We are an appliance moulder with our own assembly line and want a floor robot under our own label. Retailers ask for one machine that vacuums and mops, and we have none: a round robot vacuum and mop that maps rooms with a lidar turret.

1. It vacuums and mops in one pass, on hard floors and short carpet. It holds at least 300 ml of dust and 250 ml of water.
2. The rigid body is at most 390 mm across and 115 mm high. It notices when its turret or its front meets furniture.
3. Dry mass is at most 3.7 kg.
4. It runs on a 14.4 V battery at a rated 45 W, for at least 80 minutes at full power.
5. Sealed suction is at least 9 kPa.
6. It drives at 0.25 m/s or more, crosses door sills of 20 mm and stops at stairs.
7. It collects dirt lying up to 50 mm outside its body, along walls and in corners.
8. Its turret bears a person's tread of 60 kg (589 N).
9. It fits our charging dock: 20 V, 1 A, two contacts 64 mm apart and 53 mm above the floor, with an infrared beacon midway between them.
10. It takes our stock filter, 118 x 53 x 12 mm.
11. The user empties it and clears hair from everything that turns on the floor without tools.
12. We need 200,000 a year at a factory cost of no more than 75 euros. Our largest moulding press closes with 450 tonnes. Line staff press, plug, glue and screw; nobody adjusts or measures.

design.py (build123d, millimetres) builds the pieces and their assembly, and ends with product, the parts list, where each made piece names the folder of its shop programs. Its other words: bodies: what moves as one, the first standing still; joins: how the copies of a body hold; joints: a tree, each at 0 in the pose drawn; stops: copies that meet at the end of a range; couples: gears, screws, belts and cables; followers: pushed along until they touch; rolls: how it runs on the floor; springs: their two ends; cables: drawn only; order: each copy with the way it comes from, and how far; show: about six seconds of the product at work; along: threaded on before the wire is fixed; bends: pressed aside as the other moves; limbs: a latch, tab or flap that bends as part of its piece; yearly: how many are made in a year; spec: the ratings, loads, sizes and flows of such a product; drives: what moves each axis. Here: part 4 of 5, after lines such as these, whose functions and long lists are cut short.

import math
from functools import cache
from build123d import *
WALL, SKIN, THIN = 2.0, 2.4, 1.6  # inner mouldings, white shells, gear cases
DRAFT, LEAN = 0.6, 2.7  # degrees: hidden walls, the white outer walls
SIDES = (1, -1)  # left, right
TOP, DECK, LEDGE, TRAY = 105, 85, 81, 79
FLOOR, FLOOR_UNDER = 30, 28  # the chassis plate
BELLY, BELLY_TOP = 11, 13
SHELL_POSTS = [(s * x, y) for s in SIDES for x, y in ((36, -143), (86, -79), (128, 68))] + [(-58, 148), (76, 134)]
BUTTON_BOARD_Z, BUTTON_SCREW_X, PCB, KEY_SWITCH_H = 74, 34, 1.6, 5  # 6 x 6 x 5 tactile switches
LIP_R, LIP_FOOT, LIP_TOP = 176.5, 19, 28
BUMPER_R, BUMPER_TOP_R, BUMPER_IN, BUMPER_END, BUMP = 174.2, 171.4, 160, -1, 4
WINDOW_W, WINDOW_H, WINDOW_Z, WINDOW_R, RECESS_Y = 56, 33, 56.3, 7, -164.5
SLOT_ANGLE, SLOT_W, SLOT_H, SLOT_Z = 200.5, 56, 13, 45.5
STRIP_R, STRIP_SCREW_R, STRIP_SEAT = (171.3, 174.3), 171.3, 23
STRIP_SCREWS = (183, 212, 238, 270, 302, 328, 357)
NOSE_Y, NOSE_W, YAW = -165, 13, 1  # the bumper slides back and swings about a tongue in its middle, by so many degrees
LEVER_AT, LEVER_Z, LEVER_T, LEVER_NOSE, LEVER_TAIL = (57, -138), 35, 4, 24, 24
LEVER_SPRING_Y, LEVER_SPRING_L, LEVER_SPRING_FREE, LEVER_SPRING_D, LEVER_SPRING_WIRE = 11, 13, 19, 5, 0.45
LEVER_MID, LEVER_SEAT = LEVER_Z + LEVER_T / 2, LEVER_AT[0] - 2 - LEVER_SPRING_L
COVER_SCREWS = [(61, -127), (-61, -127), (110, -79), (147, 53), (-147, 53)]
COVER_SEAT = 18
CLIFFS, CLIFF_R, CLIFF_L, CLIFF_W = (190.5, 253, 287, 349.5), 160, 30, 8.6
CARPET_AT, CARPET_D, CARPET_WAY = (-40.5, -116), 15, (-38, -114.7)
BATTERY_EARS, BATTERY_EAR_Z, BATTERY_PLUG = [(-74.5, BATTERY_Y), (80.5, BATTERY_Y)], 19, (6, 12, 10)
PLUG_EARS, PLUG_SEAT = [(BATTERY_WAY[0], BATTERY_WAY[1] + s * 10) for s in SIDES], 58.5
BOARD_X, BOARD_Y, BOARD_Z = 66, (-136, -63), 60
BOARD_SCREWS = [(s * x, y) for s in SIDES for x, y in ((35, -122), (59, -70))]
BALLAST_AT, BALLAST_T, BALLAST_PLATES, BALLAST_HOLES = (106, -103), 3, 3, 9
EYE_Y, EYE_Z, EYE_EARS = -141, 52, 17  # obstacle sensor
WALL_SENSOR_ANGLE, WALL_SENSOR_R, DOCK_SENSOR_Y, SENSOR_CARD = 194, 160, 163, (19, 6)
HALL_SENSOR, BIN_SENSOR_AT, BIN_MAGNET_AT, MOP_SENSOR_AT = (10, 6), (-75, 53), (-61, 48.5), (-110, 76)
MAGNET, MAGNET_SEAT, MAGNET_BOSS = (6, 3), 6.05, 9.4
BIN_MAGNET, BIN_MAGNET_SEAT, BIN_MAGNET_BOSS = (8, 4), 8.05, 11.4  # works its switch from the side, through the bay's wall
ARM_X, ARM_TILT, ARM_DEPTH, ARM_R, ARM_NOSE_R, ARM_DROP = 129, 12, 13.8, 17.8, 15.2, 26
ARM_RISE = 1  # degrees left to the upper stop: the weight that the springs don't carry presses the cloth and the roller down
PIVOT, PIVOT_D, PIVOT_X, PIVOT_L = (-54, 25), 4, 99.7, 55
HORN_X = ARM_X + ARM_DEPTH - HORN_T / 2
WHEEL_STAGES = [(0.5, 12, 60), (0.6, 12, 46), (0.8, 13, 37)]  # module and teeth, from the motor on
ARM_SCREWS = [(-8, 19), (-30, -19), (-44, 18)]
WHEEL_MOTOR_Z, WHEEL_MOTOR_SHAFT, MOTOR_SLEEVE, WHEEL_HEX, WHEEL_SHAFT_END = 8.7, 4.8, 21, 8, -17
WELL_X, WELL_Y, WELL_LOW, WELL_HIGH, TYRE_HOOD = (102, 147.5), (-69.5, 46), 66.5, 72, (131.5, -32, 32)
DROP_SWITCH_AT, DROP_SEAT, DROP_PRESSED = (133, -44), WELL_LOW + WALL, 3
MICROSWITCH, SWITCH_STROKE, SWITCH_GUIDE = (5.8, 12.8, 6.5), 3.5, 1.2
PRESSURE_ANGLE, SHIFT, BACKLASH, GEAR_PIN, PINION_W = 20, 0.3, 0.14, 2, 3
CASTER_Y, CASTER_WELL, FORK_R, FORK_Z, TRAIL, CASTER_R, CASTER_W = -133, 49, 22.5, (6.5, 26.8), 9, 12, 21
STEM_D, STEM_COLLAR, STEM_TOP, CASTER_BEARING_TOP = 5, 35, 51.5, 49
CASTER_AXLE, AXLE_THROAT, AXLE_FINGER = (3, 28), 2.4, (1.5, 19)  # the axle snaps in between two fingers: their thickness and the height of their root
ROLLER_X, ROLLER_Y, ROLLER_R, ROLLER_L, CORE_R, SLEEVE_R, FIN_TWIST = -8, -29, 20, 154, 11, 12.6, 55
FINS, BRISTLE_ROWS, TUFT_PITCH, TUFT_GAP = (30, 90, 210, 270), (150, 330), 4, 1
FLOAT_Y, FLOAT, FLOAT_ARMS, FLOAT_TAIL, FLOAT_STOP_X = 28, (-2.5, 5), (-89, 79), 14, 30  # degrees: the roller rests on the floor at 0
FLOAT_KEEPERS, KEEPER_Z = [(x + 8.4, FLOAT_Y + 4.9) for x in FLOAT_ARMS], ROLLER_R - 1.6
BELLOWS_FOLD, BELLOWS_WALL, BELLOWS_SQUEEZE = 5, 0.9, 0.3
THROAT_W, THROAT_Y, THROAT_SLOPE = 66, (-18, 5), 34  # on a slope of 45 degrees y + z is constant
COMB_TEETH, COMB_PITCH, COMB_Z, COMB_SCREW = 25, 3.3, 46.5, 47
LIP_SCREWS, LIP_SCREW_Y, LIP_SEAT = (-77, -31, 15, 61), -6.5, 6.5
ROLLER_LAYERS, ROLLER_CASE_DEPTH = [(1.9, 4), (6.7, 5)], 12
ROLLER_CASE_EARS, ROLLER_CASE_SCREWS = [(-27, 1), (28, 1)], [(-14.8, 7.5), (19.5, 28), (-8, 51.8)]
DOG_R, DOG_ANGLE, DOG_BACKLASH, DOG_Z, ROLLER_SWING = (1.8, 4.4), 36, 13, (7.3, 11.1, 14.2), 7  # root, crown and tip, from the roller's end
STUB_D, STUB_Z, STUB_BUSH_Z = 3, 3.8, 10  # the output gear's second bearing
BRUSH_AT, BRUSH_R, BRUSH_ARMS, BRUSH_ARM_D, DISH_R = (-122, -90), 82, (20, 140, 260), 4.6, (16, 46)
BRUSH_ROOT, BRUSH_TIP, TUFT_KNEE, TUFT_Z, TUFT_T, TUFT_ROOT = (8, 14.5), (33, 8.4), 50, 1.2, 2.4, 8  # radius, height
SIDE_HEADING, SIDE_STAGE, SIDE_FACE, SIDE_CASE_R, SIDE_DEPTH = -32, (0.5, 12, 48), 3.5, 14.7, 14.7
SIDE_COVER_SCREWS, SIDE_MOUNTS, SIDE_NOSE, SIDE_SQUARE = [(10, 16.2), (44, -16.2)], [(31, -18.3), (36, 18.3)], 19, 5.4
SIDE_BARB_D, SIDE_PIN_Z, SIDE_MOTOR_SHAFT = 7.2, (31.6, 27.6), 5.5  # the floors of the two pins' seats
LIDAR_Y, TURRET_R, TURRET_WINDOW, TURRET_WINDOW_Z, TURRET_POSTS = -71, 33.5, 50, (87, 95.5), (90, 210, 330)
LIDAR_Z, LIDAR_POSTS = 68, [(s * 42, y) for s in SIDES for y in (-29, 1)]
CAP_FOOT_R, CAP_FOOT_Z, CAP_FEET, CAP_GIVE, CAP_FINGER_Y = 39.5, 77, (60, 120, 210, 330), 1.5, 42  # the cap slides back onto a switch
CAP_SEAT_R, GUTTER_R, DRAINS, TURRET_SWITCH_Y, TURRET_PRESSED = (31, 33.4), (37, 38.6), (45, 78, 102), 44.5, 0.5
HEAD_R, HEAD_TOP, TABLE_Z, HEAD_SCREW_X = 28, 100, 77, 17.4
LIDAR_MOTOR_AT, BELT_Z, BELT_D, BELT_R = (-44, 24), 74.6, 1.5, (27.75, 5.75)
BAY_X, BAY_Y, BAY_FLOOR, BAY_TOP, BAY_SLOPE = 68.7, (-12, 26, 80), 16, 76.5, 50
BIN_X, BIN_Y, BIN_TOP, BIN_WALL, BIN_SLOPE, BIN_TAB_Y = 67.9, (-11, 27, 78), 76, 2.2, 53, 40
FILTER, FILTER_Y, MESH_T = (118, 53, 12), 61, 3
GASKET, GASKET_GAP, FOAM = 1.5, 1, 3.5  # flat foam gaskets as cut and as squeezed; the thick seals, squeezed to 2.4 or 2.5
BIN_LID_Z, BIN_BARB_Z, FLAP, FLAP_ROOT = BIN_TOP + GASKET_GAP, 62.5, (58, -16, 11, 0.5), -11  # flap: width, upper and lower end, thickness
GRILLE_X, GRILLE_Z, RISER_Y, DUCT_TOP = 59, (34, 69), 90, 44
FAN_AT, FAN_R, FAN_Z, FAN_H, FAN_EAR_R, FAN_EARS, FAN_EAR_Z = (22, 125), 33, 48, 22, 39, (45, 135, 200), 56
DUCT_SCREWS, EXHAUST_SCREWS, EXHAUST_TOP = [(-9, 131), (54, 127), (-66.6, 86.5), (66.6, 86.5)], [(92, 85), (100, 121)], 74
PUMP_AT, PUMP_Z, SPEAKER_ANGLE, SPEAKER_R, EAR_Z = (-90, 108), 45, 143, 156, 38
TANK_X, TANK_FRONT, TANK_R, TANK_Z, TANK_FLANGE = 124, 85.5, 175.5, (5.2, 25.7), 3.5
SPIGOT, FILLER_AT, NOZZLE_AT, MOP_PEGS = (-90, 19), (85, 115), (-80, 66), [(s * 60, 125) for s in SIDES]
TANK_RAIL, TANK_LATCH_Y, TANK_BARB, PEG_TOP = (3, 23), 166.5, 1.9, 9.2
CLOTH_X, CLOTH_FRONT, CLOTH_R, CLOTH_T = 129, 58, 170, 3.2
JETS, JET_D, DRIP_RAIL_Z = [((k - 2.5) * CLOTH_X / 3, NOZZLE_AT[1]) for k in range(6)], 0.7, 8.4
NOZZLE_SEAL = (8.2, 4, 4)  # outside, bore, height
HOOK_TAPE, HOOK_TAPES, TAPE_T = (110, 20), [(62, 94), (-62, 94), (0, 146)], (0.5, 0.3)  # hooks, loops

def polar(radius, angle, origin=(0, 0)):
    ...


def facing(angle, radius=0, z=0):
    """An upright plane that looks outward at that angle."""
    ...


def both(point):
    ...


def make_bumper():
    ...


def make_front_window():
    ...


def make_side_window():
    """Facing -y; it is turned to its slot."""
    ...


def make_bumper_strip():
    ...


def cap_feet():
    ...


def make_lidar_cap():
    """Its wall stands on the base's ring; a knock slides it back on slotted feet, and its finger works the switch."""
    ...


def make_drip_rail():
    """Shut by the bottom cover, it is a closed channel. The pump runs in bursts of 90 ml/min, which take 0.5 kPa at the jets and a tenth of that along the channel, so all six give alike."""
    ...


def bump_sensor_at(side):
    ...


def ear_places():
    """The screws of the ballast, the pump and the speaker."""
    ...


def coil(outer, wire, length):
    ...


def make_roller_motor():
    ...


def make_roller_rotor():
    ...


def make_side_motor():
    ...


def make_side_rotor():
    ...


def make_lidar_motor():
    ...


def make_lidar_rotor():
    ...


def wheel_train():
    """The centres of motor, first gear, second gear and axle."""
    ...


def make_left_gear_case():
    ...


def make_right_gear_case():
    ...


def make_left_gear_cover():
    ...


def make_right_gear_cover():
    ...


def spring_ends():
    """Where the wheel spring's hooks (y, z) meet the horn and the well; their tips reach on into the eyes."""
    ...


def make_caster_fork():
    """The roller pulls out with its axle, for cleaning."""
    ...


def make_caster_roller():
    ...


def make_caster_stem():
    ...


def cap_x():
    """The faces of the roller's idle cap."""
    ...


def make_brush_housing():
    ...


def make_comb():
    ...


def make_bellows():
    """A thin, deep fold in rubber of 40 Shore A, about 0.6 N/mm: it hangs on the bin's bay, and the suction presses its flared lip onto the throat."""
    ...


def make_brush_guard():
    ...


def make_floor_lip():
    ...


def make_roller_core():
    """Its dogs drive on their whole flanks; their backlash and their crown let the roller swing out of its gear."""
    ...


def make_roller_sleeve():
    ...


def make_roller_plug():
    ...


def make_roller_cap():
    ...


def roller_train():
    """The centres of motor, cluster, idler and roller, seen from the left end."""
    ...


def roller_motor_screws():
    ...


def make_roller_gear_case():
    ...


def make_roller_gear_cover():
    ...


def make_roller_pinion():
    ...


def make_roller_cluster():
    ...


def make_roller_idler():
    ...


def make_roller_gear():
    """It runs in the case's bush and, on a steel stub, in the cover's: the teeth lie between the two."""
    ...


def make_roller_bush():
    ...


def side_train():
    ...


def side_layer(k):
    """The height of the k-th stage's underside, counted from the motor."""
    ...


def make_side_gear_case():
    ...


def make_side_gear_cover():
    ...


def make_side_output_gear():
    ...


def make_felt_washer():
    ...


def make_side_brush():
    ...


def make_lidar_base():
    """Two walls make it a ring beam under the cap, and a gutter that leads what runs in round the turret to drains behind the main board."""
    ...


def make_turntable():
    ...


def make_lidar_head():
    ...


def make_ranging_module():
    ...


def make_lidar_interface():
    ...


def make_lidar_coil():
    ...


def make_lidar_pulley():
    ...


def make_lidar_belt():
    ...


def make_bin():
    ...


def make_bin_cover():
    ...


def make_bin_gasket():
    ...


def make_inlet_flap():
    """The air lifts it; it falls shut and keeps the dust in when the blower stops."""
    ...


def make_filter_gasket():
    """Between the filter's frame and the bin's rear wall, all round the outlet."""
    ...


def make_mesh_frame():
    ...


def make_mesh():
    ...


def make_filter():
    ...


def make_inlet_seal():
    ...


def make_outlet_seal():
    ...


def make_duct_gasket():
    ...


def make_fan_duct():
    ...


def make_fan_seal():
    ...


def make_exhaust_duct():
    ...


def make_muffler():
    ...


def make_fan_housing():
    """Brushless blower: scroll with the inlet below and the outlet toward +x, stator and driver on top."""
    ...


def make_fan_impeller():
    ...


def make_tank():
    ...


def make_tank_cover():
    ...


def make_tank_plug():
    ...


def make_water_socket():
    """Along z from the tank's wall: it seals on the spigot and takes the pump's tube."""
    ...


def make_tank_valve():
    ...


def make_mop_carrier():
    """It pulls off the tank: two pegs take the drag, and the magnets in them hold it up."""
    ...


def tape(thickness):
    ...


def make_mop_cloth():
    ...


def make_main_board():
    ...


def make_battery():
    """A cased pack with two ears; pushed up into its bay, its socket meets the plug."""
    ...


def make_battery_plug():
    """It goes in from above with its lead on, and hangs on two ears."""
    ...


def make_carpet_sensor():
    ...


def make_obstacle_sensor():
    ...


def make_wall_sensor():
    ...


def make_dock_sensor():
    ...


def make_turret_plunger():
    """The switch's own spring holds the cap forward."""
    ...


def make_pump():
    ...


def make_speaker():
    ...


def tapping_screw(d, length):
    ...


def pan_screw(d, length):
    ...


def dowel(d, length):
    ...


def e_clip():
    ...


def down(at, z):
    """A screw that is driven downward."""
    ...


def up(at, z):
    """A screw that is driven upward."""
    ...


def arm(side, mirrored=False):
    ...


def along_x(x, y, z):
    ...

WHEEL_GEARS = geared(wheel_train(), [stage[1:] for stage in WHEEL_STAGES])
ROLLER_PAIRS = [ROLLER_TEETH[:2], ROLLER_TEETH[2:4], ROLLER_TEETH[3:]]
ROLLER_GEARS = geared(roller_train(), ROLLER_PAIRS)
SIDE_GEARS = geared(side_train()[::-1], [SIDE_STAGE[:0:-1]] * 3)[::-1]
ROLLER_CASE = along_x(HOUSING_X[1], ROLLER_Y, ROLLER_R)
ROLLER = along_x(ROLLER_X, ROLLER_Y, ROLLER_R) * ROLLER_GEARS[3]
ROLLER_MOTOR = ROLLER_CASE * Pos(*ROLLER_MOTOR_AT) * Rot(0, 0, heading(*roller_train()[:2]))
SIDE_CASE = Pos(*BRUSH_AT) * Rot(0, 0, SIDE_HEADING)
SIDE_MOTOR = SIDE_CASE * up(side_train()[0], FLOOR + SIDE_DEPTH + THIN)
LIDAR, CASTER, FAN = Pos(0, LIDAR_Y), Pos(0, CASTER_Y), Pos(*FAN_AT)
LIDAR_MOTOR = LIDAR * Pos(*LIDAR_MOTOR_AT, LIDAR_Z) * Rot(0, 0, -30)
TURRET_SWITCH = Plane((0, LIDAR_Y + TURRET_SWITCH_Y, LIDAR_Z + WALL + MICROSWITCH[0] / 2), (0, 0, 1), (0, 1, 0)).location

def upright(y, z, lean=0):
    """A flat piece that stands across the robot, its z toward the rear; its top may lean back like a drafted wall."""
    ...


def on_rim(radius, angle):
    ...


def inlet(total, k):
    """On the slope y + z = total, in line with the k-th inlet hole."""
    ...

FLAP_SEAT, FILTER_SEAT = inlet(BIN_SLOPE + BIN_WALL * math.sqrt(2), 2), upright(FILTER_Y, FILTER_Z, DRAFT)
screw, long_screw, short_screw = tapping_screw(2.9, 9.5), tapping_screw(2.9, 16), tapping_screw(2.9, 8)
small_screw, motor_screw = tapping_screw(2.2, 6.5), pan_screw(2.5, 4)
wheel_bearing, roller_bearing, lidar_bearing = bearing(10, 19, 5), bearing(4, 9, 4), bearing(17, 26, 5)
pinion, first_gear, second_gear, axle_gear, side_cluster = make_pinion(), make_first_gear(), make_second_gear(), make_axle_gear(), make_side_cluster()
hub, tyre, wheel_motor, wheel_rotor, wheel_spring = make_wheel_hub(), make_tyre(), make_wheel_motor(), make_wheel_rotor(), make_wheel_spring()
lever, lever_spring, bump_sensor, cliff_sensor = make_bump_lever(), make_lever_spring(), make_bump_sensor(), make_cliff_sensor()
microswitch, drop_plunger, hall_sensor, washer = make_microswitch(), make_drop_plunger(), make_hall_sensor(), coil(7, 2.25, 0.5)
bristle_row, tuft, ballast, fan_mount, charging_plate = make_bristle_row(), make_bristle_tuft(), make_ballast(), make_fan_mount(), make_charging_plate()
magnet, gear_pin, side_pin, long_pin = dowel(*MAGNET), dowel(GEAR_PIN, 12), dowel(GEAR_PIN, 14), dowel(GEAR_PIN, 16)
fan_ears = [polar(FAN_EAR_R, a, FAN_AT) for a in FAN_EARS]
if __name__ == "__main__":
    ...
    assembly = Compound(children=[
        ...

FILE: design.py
        *[up(at, COVER_SEAT - WALL) * screw for at in COVER_SCREWS],  # Cover screw
        make_drip_rail(),  # Drip rail-1
        Pos(*NOZZLE_AT, BELLY_TOP) * coil(NOZZLE_SEAL[0], (NOZZLE_SEAL[0] - NOZZLE_SEAL[1]) / 2, NOZZLE_SEAL[2]),  # Nozzle seal-1
        make_bumper(),  # Bumper-1
        facing(270, -RECESS_Y, WINDOW_Z).location * make_front_window(),  # Front window-1
        Rot(0, 0, SLOT_ANGLE - 270) * make_side_window(),  # Side window-1
        make_bumper_strip(),  # Bumper strip-1
        *[up(polar(STRIP_SCREW_R, a), LIP_FOOT + WALL) * small_screw for a in STRIP_SCREWS],  # Strip screw
        *[Pos(*at, LEVER_MID) * Rot(0, 90 - 90 * s, 0) * lever for s, at in zip(SIDES, both(LEVER_AT))],  # Bump lever
        *[down(at, LEVER_Z + LEVER_T + 0.7) * small_screw for at in both(LEVER_AT)],  # Lever screw
        *[Pos(*at, LEVER_Z + LEVER_T + 0.2) * washer for at in both(LEVER_AT)],  # Lever washer
        *[Pos(s * LEVER_SEAT, LEVER_AT[1] + LEVER_SPRING_Y, LEVER_MID) * Rot(0, 90 * s, 0) * lever_spring for s in SIDES],  # Bumper spring
        *[Pos(*bump_sensor_at(s)) * Rot(0, 0, 90 - 90 * s) * bump_sensor for s in SIDES],  # Bump sensor
        arm(1) * make_left_gear_case(),  # Left gear case-1
        arm(-1, True) * make_right_gear_case(),  # Right gear case-1
        arm(1) * make_left_gear_cover(),  # Left gear cover-1
        arm(-1, True) * make_right_gear_cover(),  # Right gear cover-1
        *[arm(s) * down((x, s * y), ARM_DEPTH + THIN) * small_screw for s in SIDES for x, y in ARM_SCREWS],  # Arm screw
        *[arm(s) * Pos(*wheel_train()[0], WHEEL_MOTOR_Z) * wheel_motor for s in SIDES],  # Wheel motor
        *[arm(s) * Pos(*wheel_train()[0], WHEEL_MOTOR_Z) * wheel_rotor for s in SIDES],  # Wheel rotor
        *[arm(s) * down((wheel_train()[0][0], k * 8.5), WHEEL_MOTOR_Z + 1.5) * motor_screw for s in SIDES for k in SIDES],  # Wheel motor screw
        *[arm(s) * WHEEL_GEARS[0] * Pos(0, 0, WHEEL_MOTOR_Z + WHEEL_MOTOR_SHAFT - PINION_W) * pinion for s in SIDES],  # Pinion
        *[arm(s) * WHEEL_GEARS[1] * first_gear for s in SIDES],  # First gear
        *[arm(s) * WHEEL_GEARS[2] * second_gear for s in SIDES],  # Second gear
        *[arm(s) * WHEEL_GEARS[3] * axle_gear for s in SIDES],  # Axle gear
        *[arm(s) * Pos(*wheel_train()[1], 2.6) * gear_pin for s in SIDES],  # First pin
        *[arm(s) * Pos(*wheel_train()[2], -0.8) * long_pin for s in SIDES],  # Second pin
        *[arm(s) * Pos(0, 0, -6) * wheel_bearing[0] for s in SIDES],  # Wheel bearing inner
        *[arm(s) * Pos(0, 0, -6) * wheel_bearing[1] for s in SIDES],  # Wheel bearing outer
        *[arm(s) * WHEEL_GEARS[3] * hub for s in SIDES],  # Wheel hub
        *[arm(s) * WHEEL_GEARS[3] * tyre for s in SIDES],  # Tyre
        *[arm(s) * up((0, 0), WHEEL_SHAFT_END - 0.1 - WALL) * screw for s in SIDES],  # Wheel screw
        *[along_x(s * (PIVOT_X + PIVOT_L / 2) - PIVOT_L / 2, *PIVOT) * dowel(PIVOT_D, PIVOT_L) for s in SIDES],  # Arm pivot
        *[Pos(s * HORN_X, *spring_ends()[0]) * Rot(-90, 0, 0) * wheel_spring for s in SIDES],  # Wheel spring
        *[Pos(*at, DROP_SEAT) * microswitch for at in both(DROP_SWITCH_AT)],  # Drop switch
        *[Pos(*at, DROP_SEAT) * drop_plunger for at in both(DROP_SWITCH_AT)],  # Drop plunger
        CASTER * make_caster_fork(),  # Caster fork-1
        CASTER * make_caster_stem(),  # Caster stem-1
        CASTER * Pos(0, 0, CASTER_BEARING_TOP + 0.22) * e_clip(),  # Caster clip-1
        CASTER * along_x(0, TRAIL, CASTER_R) * make_caster_roller(),  # Caster roller-1
        CASTER * along_x(-CASTER_AXLE[1] / 2, TRAIL, CASTER_R) * dowel(*CASTER_AXLE),  # Caster axle-1
        make_brush_housing(),  # Brush housing-1
        *[along_x(x - 8, FLOAT_Y, ROLLER_R) * dowel(3, 16) for x in FLOAT_ARMS],  # Float pin
        *[Pos(*at, KEEPER_Z - 1) * coil(12, 4.4, 1) for at in FLOAT_KEEPERS],  # Float keeper
        *[up(at, KEEPER_Z - 1) * short_screw for at in FLOAT_KEEPERS],  # Keeper screw
        Pos(ROLLER_X, ROLLER_Y, COMB_Z) * make_comb(),  # Comb-1
        *[down((ROLLER_X + s * COMB_SCREW, ROLLER_Y), COMB_Z + THIN) * small_screw for s in SIDES],  # Comb screw
        inlet(THROAT_SLOPE, 0) * Pos(0, 0, -BELLOWS_SQUEEZE) * make_bellows(),  # Bellows-1
        make_brush_guard(),  # Brush guard-1
        make_floor_lip(),  # Floor lip-1
        *[up((x, LIP_SCREW_Y), LIP_SEAT - 1.5) * small_screw for x in LIP_SCREWS],  # Lip screw
        ROLLER * make_roller_core(),  # Roller core-1
        ROLLER * make_roller_sleeve(),  # Roller sleeve-1
        *[ROLLER * Rot(0, 0, a) * bristle_row for a in BRISTLE_ROWS],  # Bristle row
        ROLLER * make_roller_plug(),  # Roller plug-1
        along_x(cap_x()[0], ROLLER_Y, ROLLER_R) * make_roller_cap(),  # Roller cap-1
        along_x(cap_x()[0] + 1.8, ROLLER_Y, ROLLER_R) * roller_bearing[0],  # Roller bearing inner-1
        along_x(cap_x()[0] + 1.8, ROLLER_Y, ROLLER_R) * roller_bearing[1],  # Roller bearing outer-1
        ROLLER_CASE * make_roller_gear_case(),  # Roller gear case-1
        ROLLER_CASE * make_roller_gear_cover(),  # Roller gear cover-1
        ROLLER_CASE * Pos(0, 0, -4.4) * make_roller_bush(),  # Roller bush-1
        *[ROLLER_CASE * down(at, THIN) * screw for at in ROLLER_CASE_EARS],  # Roller case screw
        *[ROLLER_CASE * down(at, ROLLER_CASE_DEPTH + THIN) * small_screw for at in ROLLER_CASE_SCREWS],  # Roller cover screw
        ROLLER_MOTOR * make_roller_motor(),  # Roller motor-1
        ROLLER_MOTOR * make_roller_rotor(),  # Roller rotor-1
        *[ROLLER_CASE * down(at, THIN) * motor_screw for at in roller_motor_screws()],  # Roller motor screw
        ROLLER_CASE * ROLLER_GEARS[0] * make_roller_pinion(),  # Roller pinion-1
        ROLLER_CASE * ROLLER_GEARS[1] * make_roller_cluster(),  # Roller cluster-1
        ROLLER_CASE * ROLLER_GEARS[2] * make_roller_idler(),  # Roller idler-1
        ROLLER_CASE * ROLLER_GEARS[3] * make_roller_gear(),  # Roller gear-1
        ROLLER_CASE * Pos(*roller_train()[1], -2.4) * long_pin,  # Cluster pin-1
        ROLLER_CASE * Pos(*roller_train()[2], THIN) * gear_pin,  # Idler pin-1
        ROLLER_CASE * Pos(0, 0, STUB_Z) * dowel(STUB_D, 10),  # Gear stub-1
        ROLLER_CASE * Pos(0, 0, STUB_BUSH_Z) * coil(2 * STUB_D, STUB_D / 2 - 0.02, 4),  # Stub bush-1
        SIDE_CASE * make_side_gear_case(),  # Side gear case-1
        SIDE_CASE * make_side_gear_cover(),  # Side gear cover-1
        *[SIDE_CASE * down(at, FLOOR + SIDE_DEPTH + THIN) * small_screw for at in SIDE_COVER_SCREWS],  # Side cover screw
        *[SIDE_CASE * down(at, FLOOR + THIN) * short_screw for at in SIDE_MOUNTS],  # Side case screw
        SIDE_MOTOR * make_side_motor(),  # Side motor-1
        SIDE_MOTOR * make_side_rotor(),  # Side rotor-1
        *[SIDE_MOTOR * down((0, s * 8.5), THIN) * motor_screw for s in SIDES],  # Side motor screw
        SIDE_CASE * SIDE_GEARS[0] * Pos(0, 0, FLOOR + SIDE_DEPTH + THIN - SIDE_MOTOR_SHAFT) * pinion,  # Pinion-3
        *[SIDE_CASE * SIDE_GEARS[k] * Pos(0, 0, side_layer(k)) * side_cluster for k in (1, 2)],  # Side cluster
        SIDE_CASE * Pos(*side_train()[1], SIDE_PIN_Z[0]) * side_pin,  # Side pin-1
        SIDE_CASE * Pos(*side_train()[2], SIDE_PIN_Z[1]) * dowel(GEAR_PIN, 18),  # Long side pin-1
        SIDE_CASE * make_side_output_gear(),  # Side output gear-1
        Pos(*BRUSH_AT, SIDE_NOSE - 1.5) * make_felt_washer(),  # Felt washer-1
        Pos(*BRUSH_AT) * make_side_brush(),  # Side brush-1
        *[Pos(*BRUSH_AT) * Rot(0, 0, a) * tuft for a in BRUSH_ARMS],  # Bristle tuft

        LIDAR * make_lidar_base(),  # Lidar base-1
        *[LIDAR * down(at, LIDAR_Z + WALL) * screw for at in LIDAR_POSTS],  # Lidar screw
        LIDAR * make_lidar_interface(),  # Lidar interface-1
        LIDAR * make_lidar_coil(),  # Lidar coil-1
        LIDAR * Pos(0, 0, TABLE_Z - 5) * lidar_bearing[0],  # Lidar bearing inner-1
        LIDAR * Pos(0, 0, TABLE_Z - 5) * lidar_bearing[1],  # Lidar bearing outer-1
        LIDAR * make_turntable(),  # Turntable-1
        LIDAR * make_ranging_module(),  # Ranging module-1
        LIDAR * make_lidar_head(),  # Lidar head-1
        *[LIDAR * up(at, TABLE_Z) * tapping_screw(2.2, 9.5) for at in both((HEAD_SCREW_X, 0))],  # Head screw
        LIDAR_MOTOR * make_lidar_motor(),  # Lidar motor-1
        LIDAR_MOTOR * make_lidar_rotor(),  # Lidar rotor-1
        *[LIDAR_MOTOR * down((0, s * 8.5), WALL) * pan_screw(2, 4) for s in SIDES],  # Lidar motor screw
        LIDAR * Pos(*LIDAR_MOTOR_AT) * make_lidar_pulley(),  # Lidar pulley-1
        LIDAR * make_lidar_belt(),  # Lidar belt-1
        LIDAR * make_lidar_cap(),  # Lidar cap-1
        *[LIDAR * Pos(*at, CAP_FOOT_Z + WALL + 0.2) * washer for at in cap_feet()],  # Cap washer
        *[LIDAR * down(at, CAP_FOOT_Z + WALL + 0.7) * small_screw for at in cap_feet()],  # Cap screw
        TURRET_SWITCH * microswitch,  # Turret switch-1
        TURRET_SWITCH * make_turret_plunger(),  # Turret plunger-1
        make_bin(),  # Bin-1
        Pos(*BIN_MAGNET_AT, BAY_FLOOR) * dowel(*BIN_MAGNET),  # Bin magnet-1
        make_bin_cover(),  # Bin cover-1
        Pos(0, 0, BIN_LID_Z - GASKET) * make_bin_gasket(),  # Bin gasket-1
        FLAP_SEAT * make_inlet_flap(),  # Inlet flap-1
        FILTER_SEAT * Pos(0, 0, -MESH_T) * make_mesh_frame(),  # Mesh frame-1
        FILTER_SEAT * Pos(0, 0, -MESH_T) * make_mesh(),  # Mesh-1
        FILTER_SEAT * make_filter(),  # Filter-1
        FILTER_SEAT * Pos(0, 0, FILTER[2]) * make_filter_gasket(),  # Filter gasket-1
        inlet(BAY_SLOPE, 1) * Pos(0, 1.5) * make_inlet_seal(),  # Inlet seal-1
        upright(BAY_Y[2] + 0.1 - FOAM, sum(GRILLE_Z) / 2, DRAFT) * make_outlet_seal(),  # Outlet seal-1
        make_fan_duct(),  # Fan duct-1
        Pos(0, 0, FLOOR + GASKET_GAP - GASKET) * make_duct_gasket(),  # Duct gasket-1
        make_exhaust_duct(),  # Exhaust duct-1
        *[down(at, DUCT_TOP) * screw for at in DUCT_SCREWS + EXHAUST_SCREWS],  # Duct screw
        make_muffler(),  # Muffler-1
        FAN * Pos(0, 0, DUCT_TOP) * make_fan_seal(),  # Fan seal-1
        FAN * make_fan_housing(),  # Fan housing-1
        FAN * make_fan_impeller(),  # Fan impeller-1
        *[Pos(*at, FAN_EAR_Z - 1.6) * fan_mount for at in fan_ears],  # Fan mount
        *[down(at, FAN_EAR_Z + WALL) * screw for at in fan_ears],  # Fan screw
        make_tank(),  # Tank-1
        make_tank_cover(),  # Tank cover-1
        Pos(*FILLER_AT) * make_tank_plug(),  # Tank plug-1
        Pos(SPIGOT[0], TANK_FRONT, SPIGOT[1]) * Rot(90, 0, 0) * make_water_socket(),  # Water socket-1
        Pos(SPIGOT[0], TANK_FRONT - 4, SPIGOT[1]) * Rot(90, 0, 0) * make_tank_valve(),  # Tank valve-1
        Pos(*PUMP_AT) * make_pump(),  # Pump-1
        make_mop_carrier(),  # Mop carrier-1
        *[Pos(*at, PEG_TOP) * magnet for at in MOP_PEGS],  # Tank magnet
        *[Pos(*at, PEG_TOP - MAGNET[1]) * magnet for at in MOP_PEGS],  # Peg magnet
        Pos(*MOP_SENSOR_AT, DRIP_RAIL_Z - 0.8 - MAGNET[1]) * magnet,  # Mop magnet-1
        *[Pos(*at, CLOTH_T + TAPE_T[1]) * tape(TAPE_T[0]) for at in HOOK_TAPES],  # Hook tape
        *[Pos(*at, CLOTH_T) * tape(TAPE_T[1]) for at in HOOK_TAPES],  # Loop tape
        make_mop_cloth(),  # Mop cloth-1
        Pos(0, 0, BOARD_Z) * make_main_board(),  # Main board-1
        *[down(at, BOARD_Z + PCB) * short_screw for at in BOARD_SCREWS],  # Board screw
        make_battery(),  # Battery-1
        make_battery_plug(),  # Battery plug-1
        *[down(at, PLUG_SEAT + WALL) * small_screw for at in PLUG_EARS],  # Plug screw
        *[up(at, BATTERY_EAR_Z - 2.5) * screw for at in BATTERY_EARS],  # Battery screw
        *[on_rim(CLIFF_R, a) * cliff_sensor for a in CLIFFS],  # Cliff sensor
        Pos(*CARPET_AT) * make_carpet_sensor(),  # Carpet sensor-1
        Pos(*BIN_SENSOR_AT) * Rot(0, 0, 90) * hall_sensor,  # Hall sensor-1
        Pos(*MOP_SENSOR_AT) * hall_sensor,  # Hall sensor-2
        make_obstacle_sensor(),  # Obstacle sensor-1
        *[down(at, EYE_Z + WALL) * screw for at in both((EYE_EARS, EYE_Y))],  # Sensor screw
        on_rim(WALL_SENSOR_R, WALL_SENSOR_ANGLE) * make_wall_sensor(),  # Wall sensor-1
        on_rim(DOCK_SENSOR_Y, 90) * make_dock_sensor(),  # Dock sensor-1
        Pos(*polar(SPEAKER_R, SPEAKER_ANGLE)) * Rot(0, 0, SPEAKER_ANGLE) * make_speaker(),  # Speaker-1
        *[down(at, EAR_Z + WALL) * screw for at in ear_places()[2:]],  # Ear screw
        *[Pos(*BALLAST_AT, EAR_Z + k * BALLAST_T) * ballast for k in range(BALLAST_PLATES)],  # Ballast
        *[down(at, EAR_Z + BALLAST_PLATES * BALLAST_T) * long_screw for at in ear_places()[:2]],  # Ballast screw
    ])


# Product

def copies(name, count, first=1):
    return [f"{name}-{k}" for k in range(first, first + count)]


def made(material, finish, *names, **more):
    return {name: {"folder": name.lower().replace(" ", "_"), "material": material, "finish": finish, **more} for name in names}


def standard(size, *names):
    return {name: {"bought": size} for name in names}


def unit(what, material, finish, grams, **more):
    return {"bought": what, "material": material, "finish": finish, "grams": grams, **more}


def motor(name, what, can, rotor, pitch, screw, lead):
    tapped = [{"male": False, "d": screw, "pitch": lead, "from": [0, s * pitch / 2, 0], "to": [0, s * pitch / 2, -3.2]} for s in SIDES]
    return {f"{name} motor": unit(what, "steel", "zinc steel", can, threads=tapped), f"{name} rotor": unit(what, "steel", "copper", rotor)}


def put(names, way=None, travel=30):
    return {"put": [names] if isinstance(names, str) else names, **({"from": list(way), "travel": travel} if way else {})}


def hinge(name, on, at, axis, **more):
    return {"name": name, "type": "hinge", "on": on, "moves": name, "at": list(at), "axis": list(axis), **more}


def spot(place):
    return list(place.position)


def train(names, wheels, pairs):
    """The couples of a gear train, named from the motor to the output."""
    return [{"follows": names[k], "drive": names[k + 1], "ratio": -driven / driver, "between": wheels[k:k + 2]} for k, (driver, driven) in enumerate(pairs)][::-1]


X, Y, Z, ABOVE, BELOW, AHEAD, BEHIND, LEFT, RIGHT = (1, 0, 0), (0, 1, 0), (0, 0, 1), (0, 0, 1), (0, 0, -1), (0, -1, 0), (0, 1, 0), (1, 0, 0), (-1, 0, 0)
WHITE, BLACK, DARK, BLUE, SMOKE = "#f4f4f5 plastic", "#1b1b1d plastic", "#333436 plastic", "#1f62d0 plastic", "#08080a plastic"
HANDS = [(1, 1, "left", "Left"), (2, -1, "right", "Right")]

pieces = {
    **made("ABS", WHITE, "Top shell", "Lid", "Bumper"),
    **made("PC", WHITE, "Lidar cap"),
    **made("ABS", BLACK, "Chassis", "Brush housing", "Fan duct", "Exhaust duct", "Lidar base", "Turntable", "Lidar head", "Roller core", "Wheel hub"),
    **made("ABS", DARK, "Bottom cover", "Bumper strip", "Brush guard", "Mop carrier", "Left gear case", "Right gear case", "Left gear cover", "Right gear cover",
           "Roller gear case", "Roller gear cover", "Side gear cover", "Drip rail"),
    **made("acetal (POM)", DARK, "Side gear case"),
    **made("PC", SMOKE, "Front window", "Side window", "Rear window"),
    **made("TPE", "#8f9194 rubber", "Button strip"),
    **made("PC", "clear", "Bin", "Bin cover"),
    **made("PC", "#2b2d36 plastic", "Tank", "Tank cover"),
    **made("ABS", "#d9dadc plastic", "Mesh frame"),
    **made("acetal (POM)", "#efece2 plastic", "First gear", "Axle gear", "Roller cluster", "Roller gear", "Side cluster", "Lidar pulley", "Bump lever", "Roller plug"),
    **made("PA6", "#d9d2b8 plastic", "Pinion", "Second gear", "Roller pinion", "Roller idler"),
    **made("PA6", BLUE, "Side output gear"),
    **made("PA6", DARK, "Caster fork"),
    **made("acetal (POM)", "#4a4b4e plastic", "Caster roller", "Comb", "Roller cap"),
    **made("TPE", "#3d3e40 rubber", "Tyre", "Floor lip"),
    **made("TPU", "#3d3e40 plastic", "Side brush"),
    **made("TPE", BLUE, "Roller sleeve"),
    **made("rubber EPDM", "black rubber", "Inlet flap", "Bellows"),
    **made("silicone", "#3050d8 rubber", "Tank plug", "Water socket"),
    **made("foam", "#26262a foam", "Inlet seal", "Outlet seal", "Fan seal", "Muffler", "Bin gasket", "Filter gasket", "Duct gasket"),
    **made("felt", "#55565a felt", "Felt washer"),
    **made("fabric", "#8b9096 fabric", "Mop cloth"),
    **made("brass C260", "nickel", "Charging plate"),
    **made("galvanised steel DX51D", "zinc steel", "Ballast"),
    **made("stainless steel 304", "stainless steel", "Caster stem"),
    **made("spring steel", "steel", "Wheel spring", "Bumper spring"),
    **made("FR4", "green", "Main board", "Button board"),
    **standard("TAPPING 2.9x9.5", "Shell screw", "Cover screw", "Wheel screw", "Roller case screw", "Lidar screw", "Duct screw", "Fan screw", "Sensor screw", "Ear screw", "Battery screw"),
    **standard("TAPPING 2.9x8", "Side case screw", "Board screw", "Keeper screw"),
    **standard("TAPPING 2.9x16", "Ballast screw"),
    **standard("TAPPING 2.2x6.5", "Button screw", "Switch screw", "Strip screw", "Lever screw", "Arm screw", "Comb screw", "Roller cover screw", "Side cover screw", "Cap screw",
               "Lip screw", "Plug screw"),
    **standard("TAPPING 2.2x9.5", "Head screw"),
    **standard("ISO7045 M2.5x4", "Wheel motor screw", "Roller motor screw", "Side motor screw"),  # motor screws come with a locking patch
    **standard("ISO7045 M2x4", "Lidar motor screw"),
    **standard("ISO2338 2x12", "First pin", "Idler pin"),
    **standard("ISO2338 2x14", "Side pin"),
    **standard("ISO2338 2x18", "Long side pin"),
    **standard("ISO2338 3x10", "Gear stub"),
    "Caster axle": unit("through-hardened parallel pin ISO 8734 3 x 28", "steel", "steel", 1.5),
    **standard("ISO2338 2x16", "Second pin", "Cluster pin"),
    "Float pin": unit("grooved pin ISO 8742 3 x 16", "steel", "zinc steel", 0.9),
    **standard("ISO2338 4x55", "Arm pivot"),
    **standard("DIN6799 4", "Caster clip"),
    **standard("MAGNET 6x3", "Tray magnet", "Lid magnet", "Tank magnet", "Peg magnet", "Mop magnet"),
    **standard("MAGNET 8x4", "Bin magnet"),
    **standard("BEARING 6800", "Wheel bearing inner", "Wheel bearing outer"),
    **standard("BEARING 684", "Roller bearing inner", "Roller bearing outer"),
    **standard("BEARING 6803", "Lidar bearing inner", "Lidar bearing outer"),
    **motor("Wheel", "DC motor 370, 14.4 V 5 W, 4400 rpm, knurled shaft, with Hall encoder", 38, 20, 17, 2.5, 0.45),
    **motor("Roller", "DC motor 385, 14.4 V 13 W, 10200 rpm, knurled shaft", 50, 30, 16, 2.5, 0.45),
    **motor("Side", "DC motor 320, 14.4 V 1.5 W, 8300 rpm, knurled shaft", 20, 10, 17, 2.5, 0.45),
    **motor("Lidar", "DC motor 300, 5 V 0.4 W, 1450 rpm, knurled shaft", 15, 7, 17, 2, 0.4),
    "Fan housing": unit("brushless blower motor 14.4 V 28 W, 45000 rpm, 10 kPa, with ball bearings and driver", "plastic", "#2a2a2c plastic", 115),
    "Fan impeller": unit("brushless blower motor 14.4 V 28 W, 45000 rpm, 10 kPa, with ball bearings and driver", "plastic", "#d8d8d0 plastic", 35),
    "Fan mount": unit("rubber washer 3.2 x 8 x 1.6", "rubber", "black rubber", 0.1),
    **dict.fromkeys(("Lever washer", "Cap washer"), unit("plain washer 2.5 x 7 x 0.5", "steel", "zinc steel", 0.1)),
    "Float keeper": unit("plain washer 3.2 x 12 x 1", "steel", "zinc steel", 0.8),
    "Stub bush": unit("sintered bronze bush 3 x 6 x 4", "bronze", "bronze", 0.6),
    "Nozzle seal": unit("silicone sleeve seal 4 x 8.2 x 4", "silicone", "#3050d8 rubber", 0.2),
    **dict.fromkeys(("Hook tape", "Loop tape"), unit("low-profile hook-and-loop tape 20 x 110", "fabric", "#e6e6e6 fabric", 0.5)),
    "Roller bush": unit("sintered bronze bush 12 x 15 x 6", "bronze", "bronze", 2.6),
    "Lidar belt": unit("round rubber belt 1.5 x 58", "rubber", "black rubber", 0.4),  # drawn as fitted, stretched by 15 %
    "Ranging module": unit("lidar ranging module, class 1 laser, 5 V 1 W, with receiving coil and optical link", "plastic", "#101012 plastic", 16),
    "Lidar interface": unit("lidar interface module 5 V with photo-interrupter", "FR4", "green plastic", 4),
    "Lidar coil": unit("rotary transformer coil 5 V with optical receiver", "ferrite", "#303030 plastic", 3),
    "Bristle row": unit("tufted nylon bristle strip 154 x 8 with a flanged foot", "nylon bristles", "#77787b plastic", 2),
    "Bristle tuft": unit("nylon bristle tuft 57 long", "nylon bristles", "#2c2c2e plastic", 0.4, flexible=True),
    "Filter": unit("pleated E11 filter 118 x 53 x 12", "paper", "#eeeeea paper", 18),
    "Mesh": unit("polyester filter mesh 118 x 53", "fabric", "#c9c9c9 fabric", 1),
    "Pump": unit("diaphragm water pump 5 V 1 W", "plastic", "#dcdcd6 plastic", 28),
    "Battery": unit("lithium-ion battery pack of 8 cells, 14.4 V 5200 mAh, with protection and thermistor", "plastic", "#1c74d8 plastic", 400),
    "Battery plug": unit("battery blade connector, 3 poles, 10 A, panel mount", "plastic", BLACK, 2),
    "Tank valve": unit("silicone cross-slit valve 3.9 x 3, opens at 3 kPa", "silicone", "#3050d8 rubber", 0.05),
    "Power switch": unit("slide switch 30 V 0.5 A", "plastic", "#c0281e plastic", 4),
    "Drop switch": unit("plunger microswitch 30 V 0.1 A", "plastic", BLACK, 1),
    "Drop plunger": unit("plunger microswitch 30 V 0.1 A", "plastic", "#c0281e plastic", 0.1),
    "Turret switch": unit("short plunger microswitch 30 V 0.1 A, 1.5 N spring", "plastic", BLACK, 1),
    "Turret plunger": unit("short plunger microswitch 30 V 0.1 A, 1.5 N spring", "plastic", "#c0281e plastic", 0.1),
    "Hall sensor": unit("Hall switch 3.3 V, 3 mT, in a holder", "plastic", BLACK, 1.5),
    "Bump sensor": unit("slotted photo-interrupter 3.3 V", "plastic", BLACK, 1),
    "Cliff sensor": unit("infrared cliff sensor 3.3 V", "plastic", SMOKE, 4),
    "Carpet sensor": unit("ultrasonic carpet sensor 3.3 V", "plastic", DARK, 4),
    "Obstacle sensor": unit("infrared obstacle sensor 3.3 V", "plastic", BLACK, 12),
    "Wall sensor": unit("infrared wall sensor 3.3 V", "plastic", BLACK, 4),
    "Dock sensor": unit("infrared beacon receiver 3.3 V", "plastic", BLACK, 4),
    "Speaker": unit("boxed loudspeaker 8 ohm 1 W", "plastic", BLACK, 16),
}

bodies = {
    "chassis": ["Chassis-1"],
    "bumper": ["Bumper-1", "Front window-1", "Side window-1", "Bumper strip-1", *copies("Strip screw", len(STRIP_SCREWS))],
    "lid": ["Lid-1", *copies("Lid magnet", 2)],
    "turret": ["Lidar cap-1"], "turret plunger": ["Turret plunger-1"],
    "bin": ["Bin-1", "Bin magnet-1", "Bin cover-1", "Bin gasket-1", "Inlet flap-1", "Mesh frame-1", "Mesh-1", "Filter-1", "Filter gasket-1"],
    "caster": ["Caster fork-1", "Caster stem-1", "Caster clip-1", "Caster axle-1"],
    "caster roller": ["Caster roller-1"],
    "brush float": ["Brush housing-1", *copies("Float pin", 2), "Comb-1", *copies("Comb screw", 2), "Brush guard-1", "Floor lip-1", *copies("Lip screw", 4), "Roller cap-1",
                    "Roller bearing outer-1", "Roller gear case-1", "Roller gear cover-1", "Roller bush-1", *copies("Roller case screw", 2), *copies("Roller cover screw", 3),
                    "Roller motor-1", *copies("Roller motor screw", 2), "Cluster pin-1", "Idler pin-1", "Stub bush-1"],
    "roller": ["Roller core-1", "Roller sleeve-1", *copies("Bristle row", 2), "Roller plug-1", "Roller bearing inner-1", "Roller gear-1", "Gear stub-1"],
    "roller idler": ["Roller idler-1"], "roller cluster": ["Roller cluster-1"], "roller rotor": ["Roller rotor-1", "Roller pinion-1"],
    "side brush": ["Side brush-1", "Side output gear-1", *copies("Bristle tuft", 3)],
    "side second gear": ["Side cluster-2"], "side first gear": ["Side cluster-1"], "side rotor": ["Side rotor-1", "Pinion-3"],
    "lidar": ["Turntable-1", "Ranging module-1", "Lidar head-1", *copies("Head screw", 2), "Lidar bearing outer-1"],
    "lidar rotor": ["Lidar rotor-1", "Lidar pulley-1"],
    "fan": ["Fan impeller-1"],
}
ROLLER_TRAIN, SIDE_TRAIN = ["roller rotor", "roller cluster", "roller idler", "roller"], ["side rotor", "side first gear", "side second gear", "side brush"]
joints = [
    # A knock from ahead works both levers; one from a side swings the bumper on the far catch and works the near lever alone
    {"name": "bumper", "type": "turn-slide", "on": "chassis", "moves": "bumper", "at": [0, NOSE_Y, LIP_FOOT + 1], "axis": Y, "about": Z,
     "range": {"slide": [0, BUMP], "turn": [-YAW, YAW]}, "after": {"bumper.slide": BUMP / 2}},
    {"name": "turret", "type": "slide", "on": "chassis", "moves": "turret", "at": [0, LIDAR_Y, CAP_FOOT_Z], "axis": Y, "range": [0, CAP_GIVE]},
    {"name": "turret plunger", "type": "slide", "on": "chassis", "moves": "turret plunger", "at": spot(TURRET_SWITCH), "axis": Y, "range": [-TURRET_PRESSED, SWITCH_STROKE - TURRET_PRESSED]},
    {"name": "lid", "type": "slide", "on": "chassis", "moves": "lid", "at": [0, 30, DECK], "axis": Z, "range": [0, 110], "loose": True},
    {"name": "bin", "type": "slide", "on": "chassis", "moves": "bin", "at": [0, 40, BIN_TOP], "axis": Z, "range": [0, 80], "loose": True, "after": {"lid": 110}},
    hinge("caster", "chassis", (0, CASTER_Y, STEM_COLLAR + 8), Z),
    hinge("caster roller", "caster", (0, CASTER_Y + TRAIL, CASTER_R), X),
    hinge("brush float", "chassis", (ROLLER_X, FLOAT_Y, ROLLER_R), RIGHT, range=list(FLOAT), lifted=True, holds_by="load"),
    *[hinge(name, "brush float", spot(ROLLER_CASE * at), X) for name, at in zip(ROLLER_TRAIN, ROLLER_GEARS)],
    *[hinge(name, "chassis", spot(SIDE_CASE * at * Pos(0, 0, FLOOR + 6)), Z) for name, at in zip(SIDE_TRAIN, SIDE_GEARS)],
    hinge("lidar", "chassis", (0, LIDAR_Y, BELT_Z), Z),
    hinge("lidar rotor", "chassis", spot(LIDAR_MOTOR), Z),
    hinge("fan", "chassis", (*FAN_AT, FAN_Z + FAN_H), Z),
]
couples = [
    *train(ROLLER_TRAIN, ["Roller pinion-1", "Roller cluster-1", "Roller idler-1", "Roller gear-1"], ROLLER_PAIRS),
    *train(SIDE_TRAIN, ["Pinion-3", "Side cluster-1", "Side cluster-2", "Side output gear-1"], [SIDE_STAGE[1:]] * 3),
    {"follows": "lidar rotor", "drive": "lidar", "between": ["Lidar pulley-1", "Turntable-1"], "belt": "Lidar belt-1"},
]
drives = [
    {"joint": "roller", "by": ["Roller motor-1", "Roller rotor-1"], "rated": 0.05, "peak": 0.2, "speed": 7800},
    {"joint": "side brush", "by": ["Side motor-1", "Side rotor-1"], "rated": 0.05, "peak": 0.2, "speed": 780},
    {"joint": "lidar", "by": ["Lidar motor-1", "Lidar rotor-1"], "rated": 0.004, "peak": 0.012, "speed": 1800},
    {"joint": "fan", "by": ["Fan housing-1", "Fan impeller-1"], "rated": 0.0045, "peak": 0.01, "speed": 270000},  # 113 m/s at the tips, for 10 kPa
]
stops = [
    {"joint": "bumper.slide", "at": 0, "between": ["Bumper strip-1", "Chassis-1"]},
    {"joint": "bumper.slide", "at": BUMP, "between": ["Bumper-1", "Chassis-1"]},
    *[{"joint": "turret", "at": at, "between": ["Lidar cap-1", "Lidar base-1"]} for at in (0, CAP_GIVE)],
    *[{"joint": "turret plunger", "at": at - TURRET_PRESSED, "between": ["Turret plunger-1", "Turret switch-1"]} for at in (0, SWITCH_STROKE)],
    *[{"joint": "brush float", "at": at, "between": ["Brush housing-1", "Chassis-1"]} for at in FLOAT],
]
joins = [
    *[[f"{a}-1", f"{b}-1", "glue"] for a, b in (("Front window", "Bumper"), ("Side window", "Bumper"), ("Rear window", "Top shell"), ("Button strip", "Top shell"), ("Bellows", "Chassis"),
                                                ("Inlet seal", "Chassis"), ("Outlet seal", "Fan duct"), ("Fan seal", "Fan duct"), ("Muffler", "Chassis"), ("Mesh", "Mesh frame"),
                                                ("Bin gasket", "Bin cover"), ("Filter gasket", "Filter"), ("Duct gasket", "Fan duct"), ("Inlet flap", "Bin"), ("Lidar coil", "Lidar base"),
                                                ("Lidar interface", "Lidar base"), ("Wall sensor", "Chassis"), ("Dock sensor", "Chassis"), ("Drip rail", "Bottom cover"),
                                                ("Turret switch", "Lidar base"), ("Bin magnet", "Bin"), ("Mop magnet", "Mop carrier"))],
    *[[hooks, "Mop carrier-1", "glue"] for hooks in copies("Hook tape", len(HOOK_TAPES))], *[[loops, "Mop cloth-1", "sew"] for loops in copies("Loop tape", len(HOOK_TAPES))],
    *[[f"{a}-1", f"{b}-1", "press"] for a, b in (("Caster stem", "Caster fork"), ("Carpet sensor", "Chassis"), ("Roller plug", "Roller core"), ("Roller bearing inner", "Roller plug"),
                                                 ("Roller bearing outer", "Roller cap"), ("Roller bush", "Roller gear case"), ("Cluster pin", "Roller gear case"), ("Idler pin", "Roller gear case"),
                                                 ("Roller pinion", "Roller rotor"), ("Gear stub", "Roller gear"), ("Lidar bearing inner", "Lidar base"), ("Lidar bearing outer", "Turntable"),
                                                 ("Lidar pulley", "Lidar rotor"), ("Tank plug", "Tank cover"), ("Tank valve", "Tank"), ("Water socket", "Tank"),
                                                 ("Stub bush", "Roller gear cover"), ("Side pin", "Side gear case"), ("Long side pin", "Side gear case"), ("Nozzle seal", "Bottom cover"))],
    ["Pinion-3", "Side rotor-1", "press"], ["Brush guard-1", "Brush housing-1", "snap"], ["Bin cover-1", "Bin-1", "snap"], ["Tank cover-1", "Chassis-1", "snap"],
    ["Caster axle-1", "Caster fork-1", "snap"], ["Side brush-1", "Side output gear-1", "snap"],
    ["Tank cover-1", "Tank-1", "glue"],
    ["Roller sleeve-1", "Roller core-1", "overmould"],
    *[["Roller sleeve-1", row, "overmould"] for row in copies("Bristle row", 2)],
    *[["Side brush-1", tuft, "overmould"] for tuft in copies("Bristle tuft", 3)],
    *[[sensor, "Chassis-1", "press"] for sensor in copies("Cliff sensor", 4)],  # wedged in tapered pockets and trapped by the bottom cover
]
springs, followers, wheel_groups = [], [{"joint": "turret plunger", "between": ["Turret plunger-1", "Lidar cap-1"], "toward": -1}], []
DROP_STROKE = (-DROP_PRESSED, SWITCH_STROKE - DROP_PRESSED)
for k, s, hand, Hand in HANDS:
    names = [f"{hand} {name}" for name in ("rotor", "first gear", "second gear", "wheel")]
    case, cover, outboard, inboard = f"{Hand} gear case-1", f"{Hand} gear cover-1", (s, 0, 0), (-s, 0, 0)
    motor_screws, arm_screws = copies("Wheel motor screw", 2, 2 * k - 1), copies("Arm screw", 3, 3 * k - 2)
    bodies |= {
        f"{hand} arm": [case, cover, f"Wheel motor-{k}", f"First pin-{k}", f"Second pin-{k}", f"Wheel bearing outer-{k}", *motor_screws, *arm_screws],
        names[0]: [f"Wheel rotor-{k}", f"Pinion-{k}"], names[1]: [f"First gear-{k}"], names[2]: [f"Second gear-{k}"],
        names[3]: [f"Axle gear-{k}", f"Wheel bearing inner-{k}", f"Wheel hub-{k}", f"Tyre-{k}", f"Wheel screw-{k}"],
        f"{hand} lever": [f"Bump lever-{k}"], f"{hand} plunger": [f"Drop plunger-{k}"],
    }
    joints += [hinge(f"{hand} arm", "chassis", (s * sum(WELL_X) / 2, *PIVOT), RIGHT, range=[-ARM_RISE, ARM_DROP], lifted=True),
               *[hinge(name, f"{hand} arm", spot(arm(s) * at), X) for name, at in zip(names, WHEEL_GEARS)],
               hinge(f"{hand} lever", "chassis", (s * LEVER_AT[0], LEVER_AT[1], LEVER_MID), (0, 0, s), range=[0, 12]),
               {"name": f"{hand} plunger", "type": "slide", "on": "chassis", "moves": f"{hand} plunger", "at": [*both(DROP_SWITCH_AT)[k - 1], DROP_SEAT], "axis": Z, "range": list(DROP_STROKE)}]
    couples += train(names, [f"{name}-{k}" for name in ("Pinion", "First gear", "Second gear", "Axle gear")], [stage[1:] for stage in WHEEL_STAGES])
    drives += [{"joint": names[3], "by": [f"Wheel motor-{k}", f"Wheel rotor-{k}"], "rated": 0.15, "peak": 0.6, "speed": 480}]
    stops += [{"joint": f"{hand} arm", "at": at, "between": [case, "Chassis-1"]} for at in (-ARM_RISE, ARM_DROP)]
    stops += [{"joint": f"{hand} plunger", "at": at, "between": [f"Drop plunger-{k}", f"Drop switch-{k}"]} for at in DROP_STROKE]
    followers += [{"joint": f"{hand} lever", "between": [f"Bump lever-{k}", "Bumper-1"], "toward": -1}, {"joint": f"{hand} plunger", "between": [f"Drop plunger-{k}", case], "toward": -1}]
    springs += [{"copy": f"Wheel spring-{k}", "from": [f"{hand} arm", [s * HORN_X, *spring_ends()[0]]], "to": ["chassis", [s * HORN_X, *spring_ends()[1]]]},
                {"copy": f"Bumper spring-{k}", "from": ["chassis", [s * LEVER_SEAT, LEVER_AT[1] + LEVER_SPRING_Y, LEVER_MID]],
                 "to": [f"{hand} lever", [s * (LEVER_SEAT + LEVER_SPRING_L), LEVER_AT[1] + LEVER_SPRING_Y, LEVER_MID]]}]
    joins += [[f"{a}-{k}", b, "press"] for a, b in (("First pin", case), ("Second pin", case), ("Wheel bearing outer", case), ("Pinion", f"Wheel rotor-{k}"), ("Wheel bearing inner", f"Axle gear-{k}"),
                                                    ("Float pin", "Brush housing-1"))]
    joins += [[f"Charging plate-{k}", "Rear window-1", "glue"]]
    joins += [[f"Tyre-{k}", f"Wheel hub-{k}", "overmould"], [f"Tray magnet-{k}", "Top shell-1", "glue"], [f"Lid magnet-{k}", "Lid-1", "glue"], [f"Bump sensor-{k}", "Chassis-1", "glue"]]
    joins += [[f"Tank magnet-{k}", "Tank-1", "glue"], [f"Peg magnet-{k}", "Mop carrier-1", "glue"], [f"Peg magnet-{k}", f"Tank magnet-{k}", "magnet"], [f"Hall sensor-{k}", "Chassis-1", "glue"]]
    wheel_groups += [{"group": f"{hand} wheel", "steps": [put(f"Wheel hub-{k}"), put(f"Tyre-{k}", inboard)]}, {"group": f"{hand} wheel module", "steps": [
        put(case), put([f"Wheel bearing inner-{k}", f"Wheel bearing outer-{k}"], inboard), put([f"First pin-{k}", f"Second pin-{k}"], outboard),
        put([f"Wheel motor-{k}", f"Wheel rotor-{k}"], inboard, 45), put(motor_screws, outboard), put(f"Axle gear-{k}", outboard, 40), put(f"Second gear-{k}", outboard),
        put(f"First gear-{k}", outboard), put(f"Pinion-{k}", outboard), put(cover, outboard), put(arm_screws, outboard),
        put(f"@{hand} wheel", inboard, 40), put(f"Wheel screw-{k}", inboard)]}]

order = [
    *wheel_groups,
    {"group": "caster wheel", "steps": [put("Caster roller-1"), put("Caster axle-1", LEFT, 40)]},
    {"group": "caster", "steps": [put("Caster fork-1"), put("Caster stem-1", ABOVE), put("@caster wheel", BELOW)]},
    {"group": "output gear", "steps": [put("Roller gear-1"), put("Gear stub-1", LEFT)]},
    {"group": "roller cover", "steps": [put("Roller gear cover-1"), put("Stub bush-1", RIGHT)]},
    {"group": "roller", "steps": [put("Roller core-1"), put("Roller sleeve-1", LEFT, 180), *[put(row, way) for row, way in zip(copies("Bristle row", 2), (ABOVE, BELOW))],
                                  put("Roller plug-1", RIGHT), put(["Roller bearing inner-1", "Roller bearing outer-1"], RIGHT), put("Roller cap-1", RIGHT)]},
    {"group": "roller drive", "steps": [
        put("Roller gear case-1"), put("Roller bush-1", LEFT), put(["Cluster pin-1", "Idler pin-1"], LEFT), put(["Roller motor-1", "Roller rotor-1"], RIGHT), put(copies("Roller motor screw", 2), LEFT),
        put("Roller pinion-1", LEFT), put("Roller cluster-1", LEFT), put("Roller idler-1", LEFT), put("@output gear", LEFT), put("@roller cover", LEFT), put(copies("Roller cover screw", 3), LEFT)]},
    {"group": "brush module", "steps": [
        put("Brush housing-1"), put("Float pin-1", RIGHT), put("Float pin-2", LEFT), put("Comb-1", ABOVE), put(copies("Comb screw", 2), ABOVE),
        put("@roller drive", LEFT, 50), put(copies("Roller case screw", 2), LEFT)]},
    {"group": "side motor", "steps": [put("Side gear cover-1"), put(["Side motor-1", "Side rotor-1"], ABOVE), put(copies("Side motor screw", 2), BELOW), put("Pinion-3", BELOW)]},
    {"group": "side drive", "steps": [put("Side gear case-1"), put(["Side pin-1", "Long side pin-1"], ABOVE), put("Side output gear-1", ABOVE, 45), put("Side cluster-2", ABOVE), put("Side cluster-1", ABOVE),
                                      put("@side motor", ABOVE), put(copies("Side cover screw", 2), ABOVE)]},
    {"group": "lidar head", "steps": [put("Turntable-1"), put("Ranging module-1", ABOVE), put("Lidar head-1", ABOVE), put(copies("Head screw", 2), BELOW)]},
    {"group": "lidar", "steps": [
        put("Lidar base-1"), put("Lidar coil-1", BELOW), put("Lidar interface-1", ABOVE), put(["Lidar bearing inner-1", "Lidar bearing outer-1"], ABOVE), put(["Lidar motor-1", "Lidar rotor-1"], BELOW),
        put(copies("Lidar motor screw", 2), ABOVE), put("Lidar pulley-1", ABOVE), put("@lidar head", ABOVE),
        {"put": ["Lidar belt-1"], "in_place": "wound"},  # an endless ring, stretched over the head and the pulley
        put(["Turret switch-1", "Turret plunger-1"], ABOVE), put("Lidar cap-1", ABOVE), put(copies("Cap washer", len(CAP_FEET)), ABOVE), put(copies("Cap screw", len(CAP_FEET)), ABOVE)]},
    {"group": "dock window", "steps": [put("Rear window-1"), put(copies("Charging plate", 2), BEHIND)]},
    {"group": "top", "steps": [put("Top shell-1"), put(copies("Tray magnet", 2), ABOVE), put("Button strip-1", BELOW), put("Button board-1", BELOW), put(copies("Button screw", 2), BELOW),
                               put("Power switch-1", BELOW), put(copies("Switch screw", 2), BELOW), put("@dock window", AHEAD, 20)]},
    {"group": "bumper", "steps": [put("Bumper-1"), put("Front window-1", BEHIND), put("Side window-1", (*polar(-1, SLOT_ANGLE), 0))]},

    {"group": "guard", "steps": [put("Brush guard-1"), put("Floor lip-1", BELOW), put(copies("Lip screw", 4), BELOW)]},
    {"group": "screen", "steps": [put("Mesh frame-1"), put("Mesh-1", BEHIND)]},
    {"group": "filter", "steps": [put("Filter-1"), put("Filter gasket-1", BEHIND)]},
    {"group": "bin cover", "steps": [put("Bin cover-1"), put("Bin gasket-1", BELOW)]},
    {"group": "bin", "steps": [put("Bin-1"), put("Bin magnet-1", BELOW), put("Inlet flap-1", (0, 1, 1), 35), put("@screen", ABOVE, 60), put("@filter", ABOVE, 60), put("@bin cover", ABOVE)]},
    {"group": "lid", "steps": [put("Lid-1"), put(copies("Lid magnet", 2), BELOW)]},
    {"group": "mop", "steps": [put("Mop carrier-1"), put([*copies("Peg magnet", 2), "Mop magnet-1"], ABOVE),
                               *[put(list(pair), BELOW) for pair in zip(copies("Hook tape", len(HOOK_TAPES)), copies("Loop tape", len(HOOK_TAPES)))], put("Mop cloth-1", BELOW)]},
    {"group": "tank", "steps": [put("Tank-1"), put("Tank cover-1", ABOVE), put("Tank plug-1", ABOVE), put("Tank valve-1", AHEAD), put(copies("Tank magnet", 2), BELOW), put("@mop", BELOW)]},
    {"group": "belly", "steps": [put("Bottom cover-1"), put("Drip rail-1", BELOW), put("Nozzle seal-1", ABOVE)]},
    {"group": "duct", "steps": [put("Fan duct-1"), put("Outlet seal-1", AHEAD), put("Fan seal-1", ABOVE), put("Duct gasket-1", BELOW)]},
    {"group": "side brush", "steps": [put("Side brush-1"), *[put(f"Bristle tuft-{k + 1}", (*polar(BRUSH_TIP[0] - BRUSH_ROOT[0], a), BRUSH_TIP[1] - BRUSH_ROOT[1])) for k, a in enumerate(BRUSH_ARMS)]]},
    put("Chassis-1"),
    *[put(f"@{hand} wheel module", BELOW, 70) | {"turn": {"at": [0, *PIVOT], "axis": list(RIGHT), "angle": ARM_DROP / 2}} for _, _, hand, _ in HANDS],
    put("Arm pivot-1", LEFT, 70), put("Arm pivot-2", RIGHT, 70), put(copies("Wheel spring", 2), ABOVE), *[put([f"Drop switch-{k}", f"Drop plunger-{k}"], ABOVE) for k in (1, 2)],
    put("@caster", BELOW, 45), put("Caster clip-1", BEHIND, 12), put("Bellows-1", BELOW, 60),
    put("@brush module", BELOW, 70), put(copies("Float keeper", 2), BELOW), put(copies("Keeper screw", 2), BELOW),
    put([*copies("Cliff sensor", 4), "Carpet sensor-1", "Water socket-1"], BELOW, 45),
    put(["Battery plug-1", *copies("Hall sensor", 2)], ABOVE, 50), put(copies("Plug screw", 2), ABOVE),
    put("@side drive", ABOVE, 50), put(copies("Side case screw", 2), ABOVE),
    put(copies("Bump lever", 2), ABOVE), put(copies("Lever washer", 2), ABOVE), put(copies("Lever screw", 2), ABOVE), put(copies("Bumper spring", 2), ABOVE),
    put([*copies("Bump sensor", 2), "Obstacle sensor-1", "Wall sensor-1", "Dock sensor-1", "Speaker-1", "Pump-1", "Inlet seal-1", "Muffler-1", "Ballast-1"], ABOVE, 60),
    *[put(plate_copy, ABOVE) for plate_copy in copies("Ballast", BALLAST_PLATES - 1, 2)],
    put([*copies("Sensor screw", 2), *copies("Ear screw", 4), *copies("Ballast screw", 2)], ABOVE),
    put("@duct", ABOVE, 50), put("Exhaust duct-1", ABOVE, 50), put(copies("Duct screw", len(DUCT_SCREWS + EXHAUST_SCREWS)), ABOVE), put(copies("Fan mount", 3), ABOVE),
    put(["Fan housing-1", "Fan impeller-1"], ABOVE, 40), put(copies("Fan screw", 3), ABOVE),
    put("Main board-1", ABOVE), put(copies("Board screw", 4), ABOVE), put("@lidar", ABOVE), put(copies("Lidar screw", 4), ABOVE),
    put("@top", ABOVE, 90), put(copies("Shell screw", len(SHELL_POSTS)), BELOW, 60),
    put("@bumper", AHEAD, 180), put("Bumper strip-1", BELOW), put(copies("Strip screw", len(STRIP_SCREWS)), BELOW),
    put("Battery-1", BELOW, 50), put(copies("Battery screw", 2), BELOW), put("@belly", BELOW, 40), put(copies("Cover screw", len(COVER_SCREWS)), BELOW),
    {"put": ["@roller"], "turn": {"at": [ROLLER_X + ROLLER_L / 2 + DOG_Z[1], ROLLER_Y, ROLLER_R], "axis": list(AHEAD), "angle": ROLLER_SWING}, "path": [[-6.8, 0, -0.83], [0, 0, -45]]},
    put("@guard", BELOW), put("Felt washer-1", BELOW), put("@side brush", BELOW),
    put("@bin", ABOVE, 75), put("@lid", ABOVE), put("@tank", BEHIND, 125),
]


def lead(d, colour, *corners, end=None):
    """A cable along straight runs, bent at each corner; end: its last point, on a moving body, which it reaches in a slack loop."""
    points, through = [Vector(c) for c in corners], []
    ways = [(b - a).normalized() for a, b in zip(points, points[1:])]
    for at, before, after in zip(points, [None, *ways], [*ways, None]):
        run = 3.3 * d * math.tan(math.radians(before.get_angle(after)) / 2) if before is not None and after is not None else 0
        through += [["chassis", [round(v, 2) for v in at + way * (s * run)], [round(v, 3) for v in way]] for way, s in ((before, -1), (after, 1)) if way is not None]
    return {"d": d, "finish": f"{colour} rubber", "through": through + ([end] if end else [])}


def three_wires(d, *corners):
    """Supply, signal and return, side by side, down onto a sensor."""
    *way, end = [Vector(c) for c in corners]
    return [lead(d, colour, *[at + (k * d, 0, k * d) for at in way], end + (k * d, 0, 0)) for k, colour in ((1, "red"), (0, "white"), (-1, "black"))]
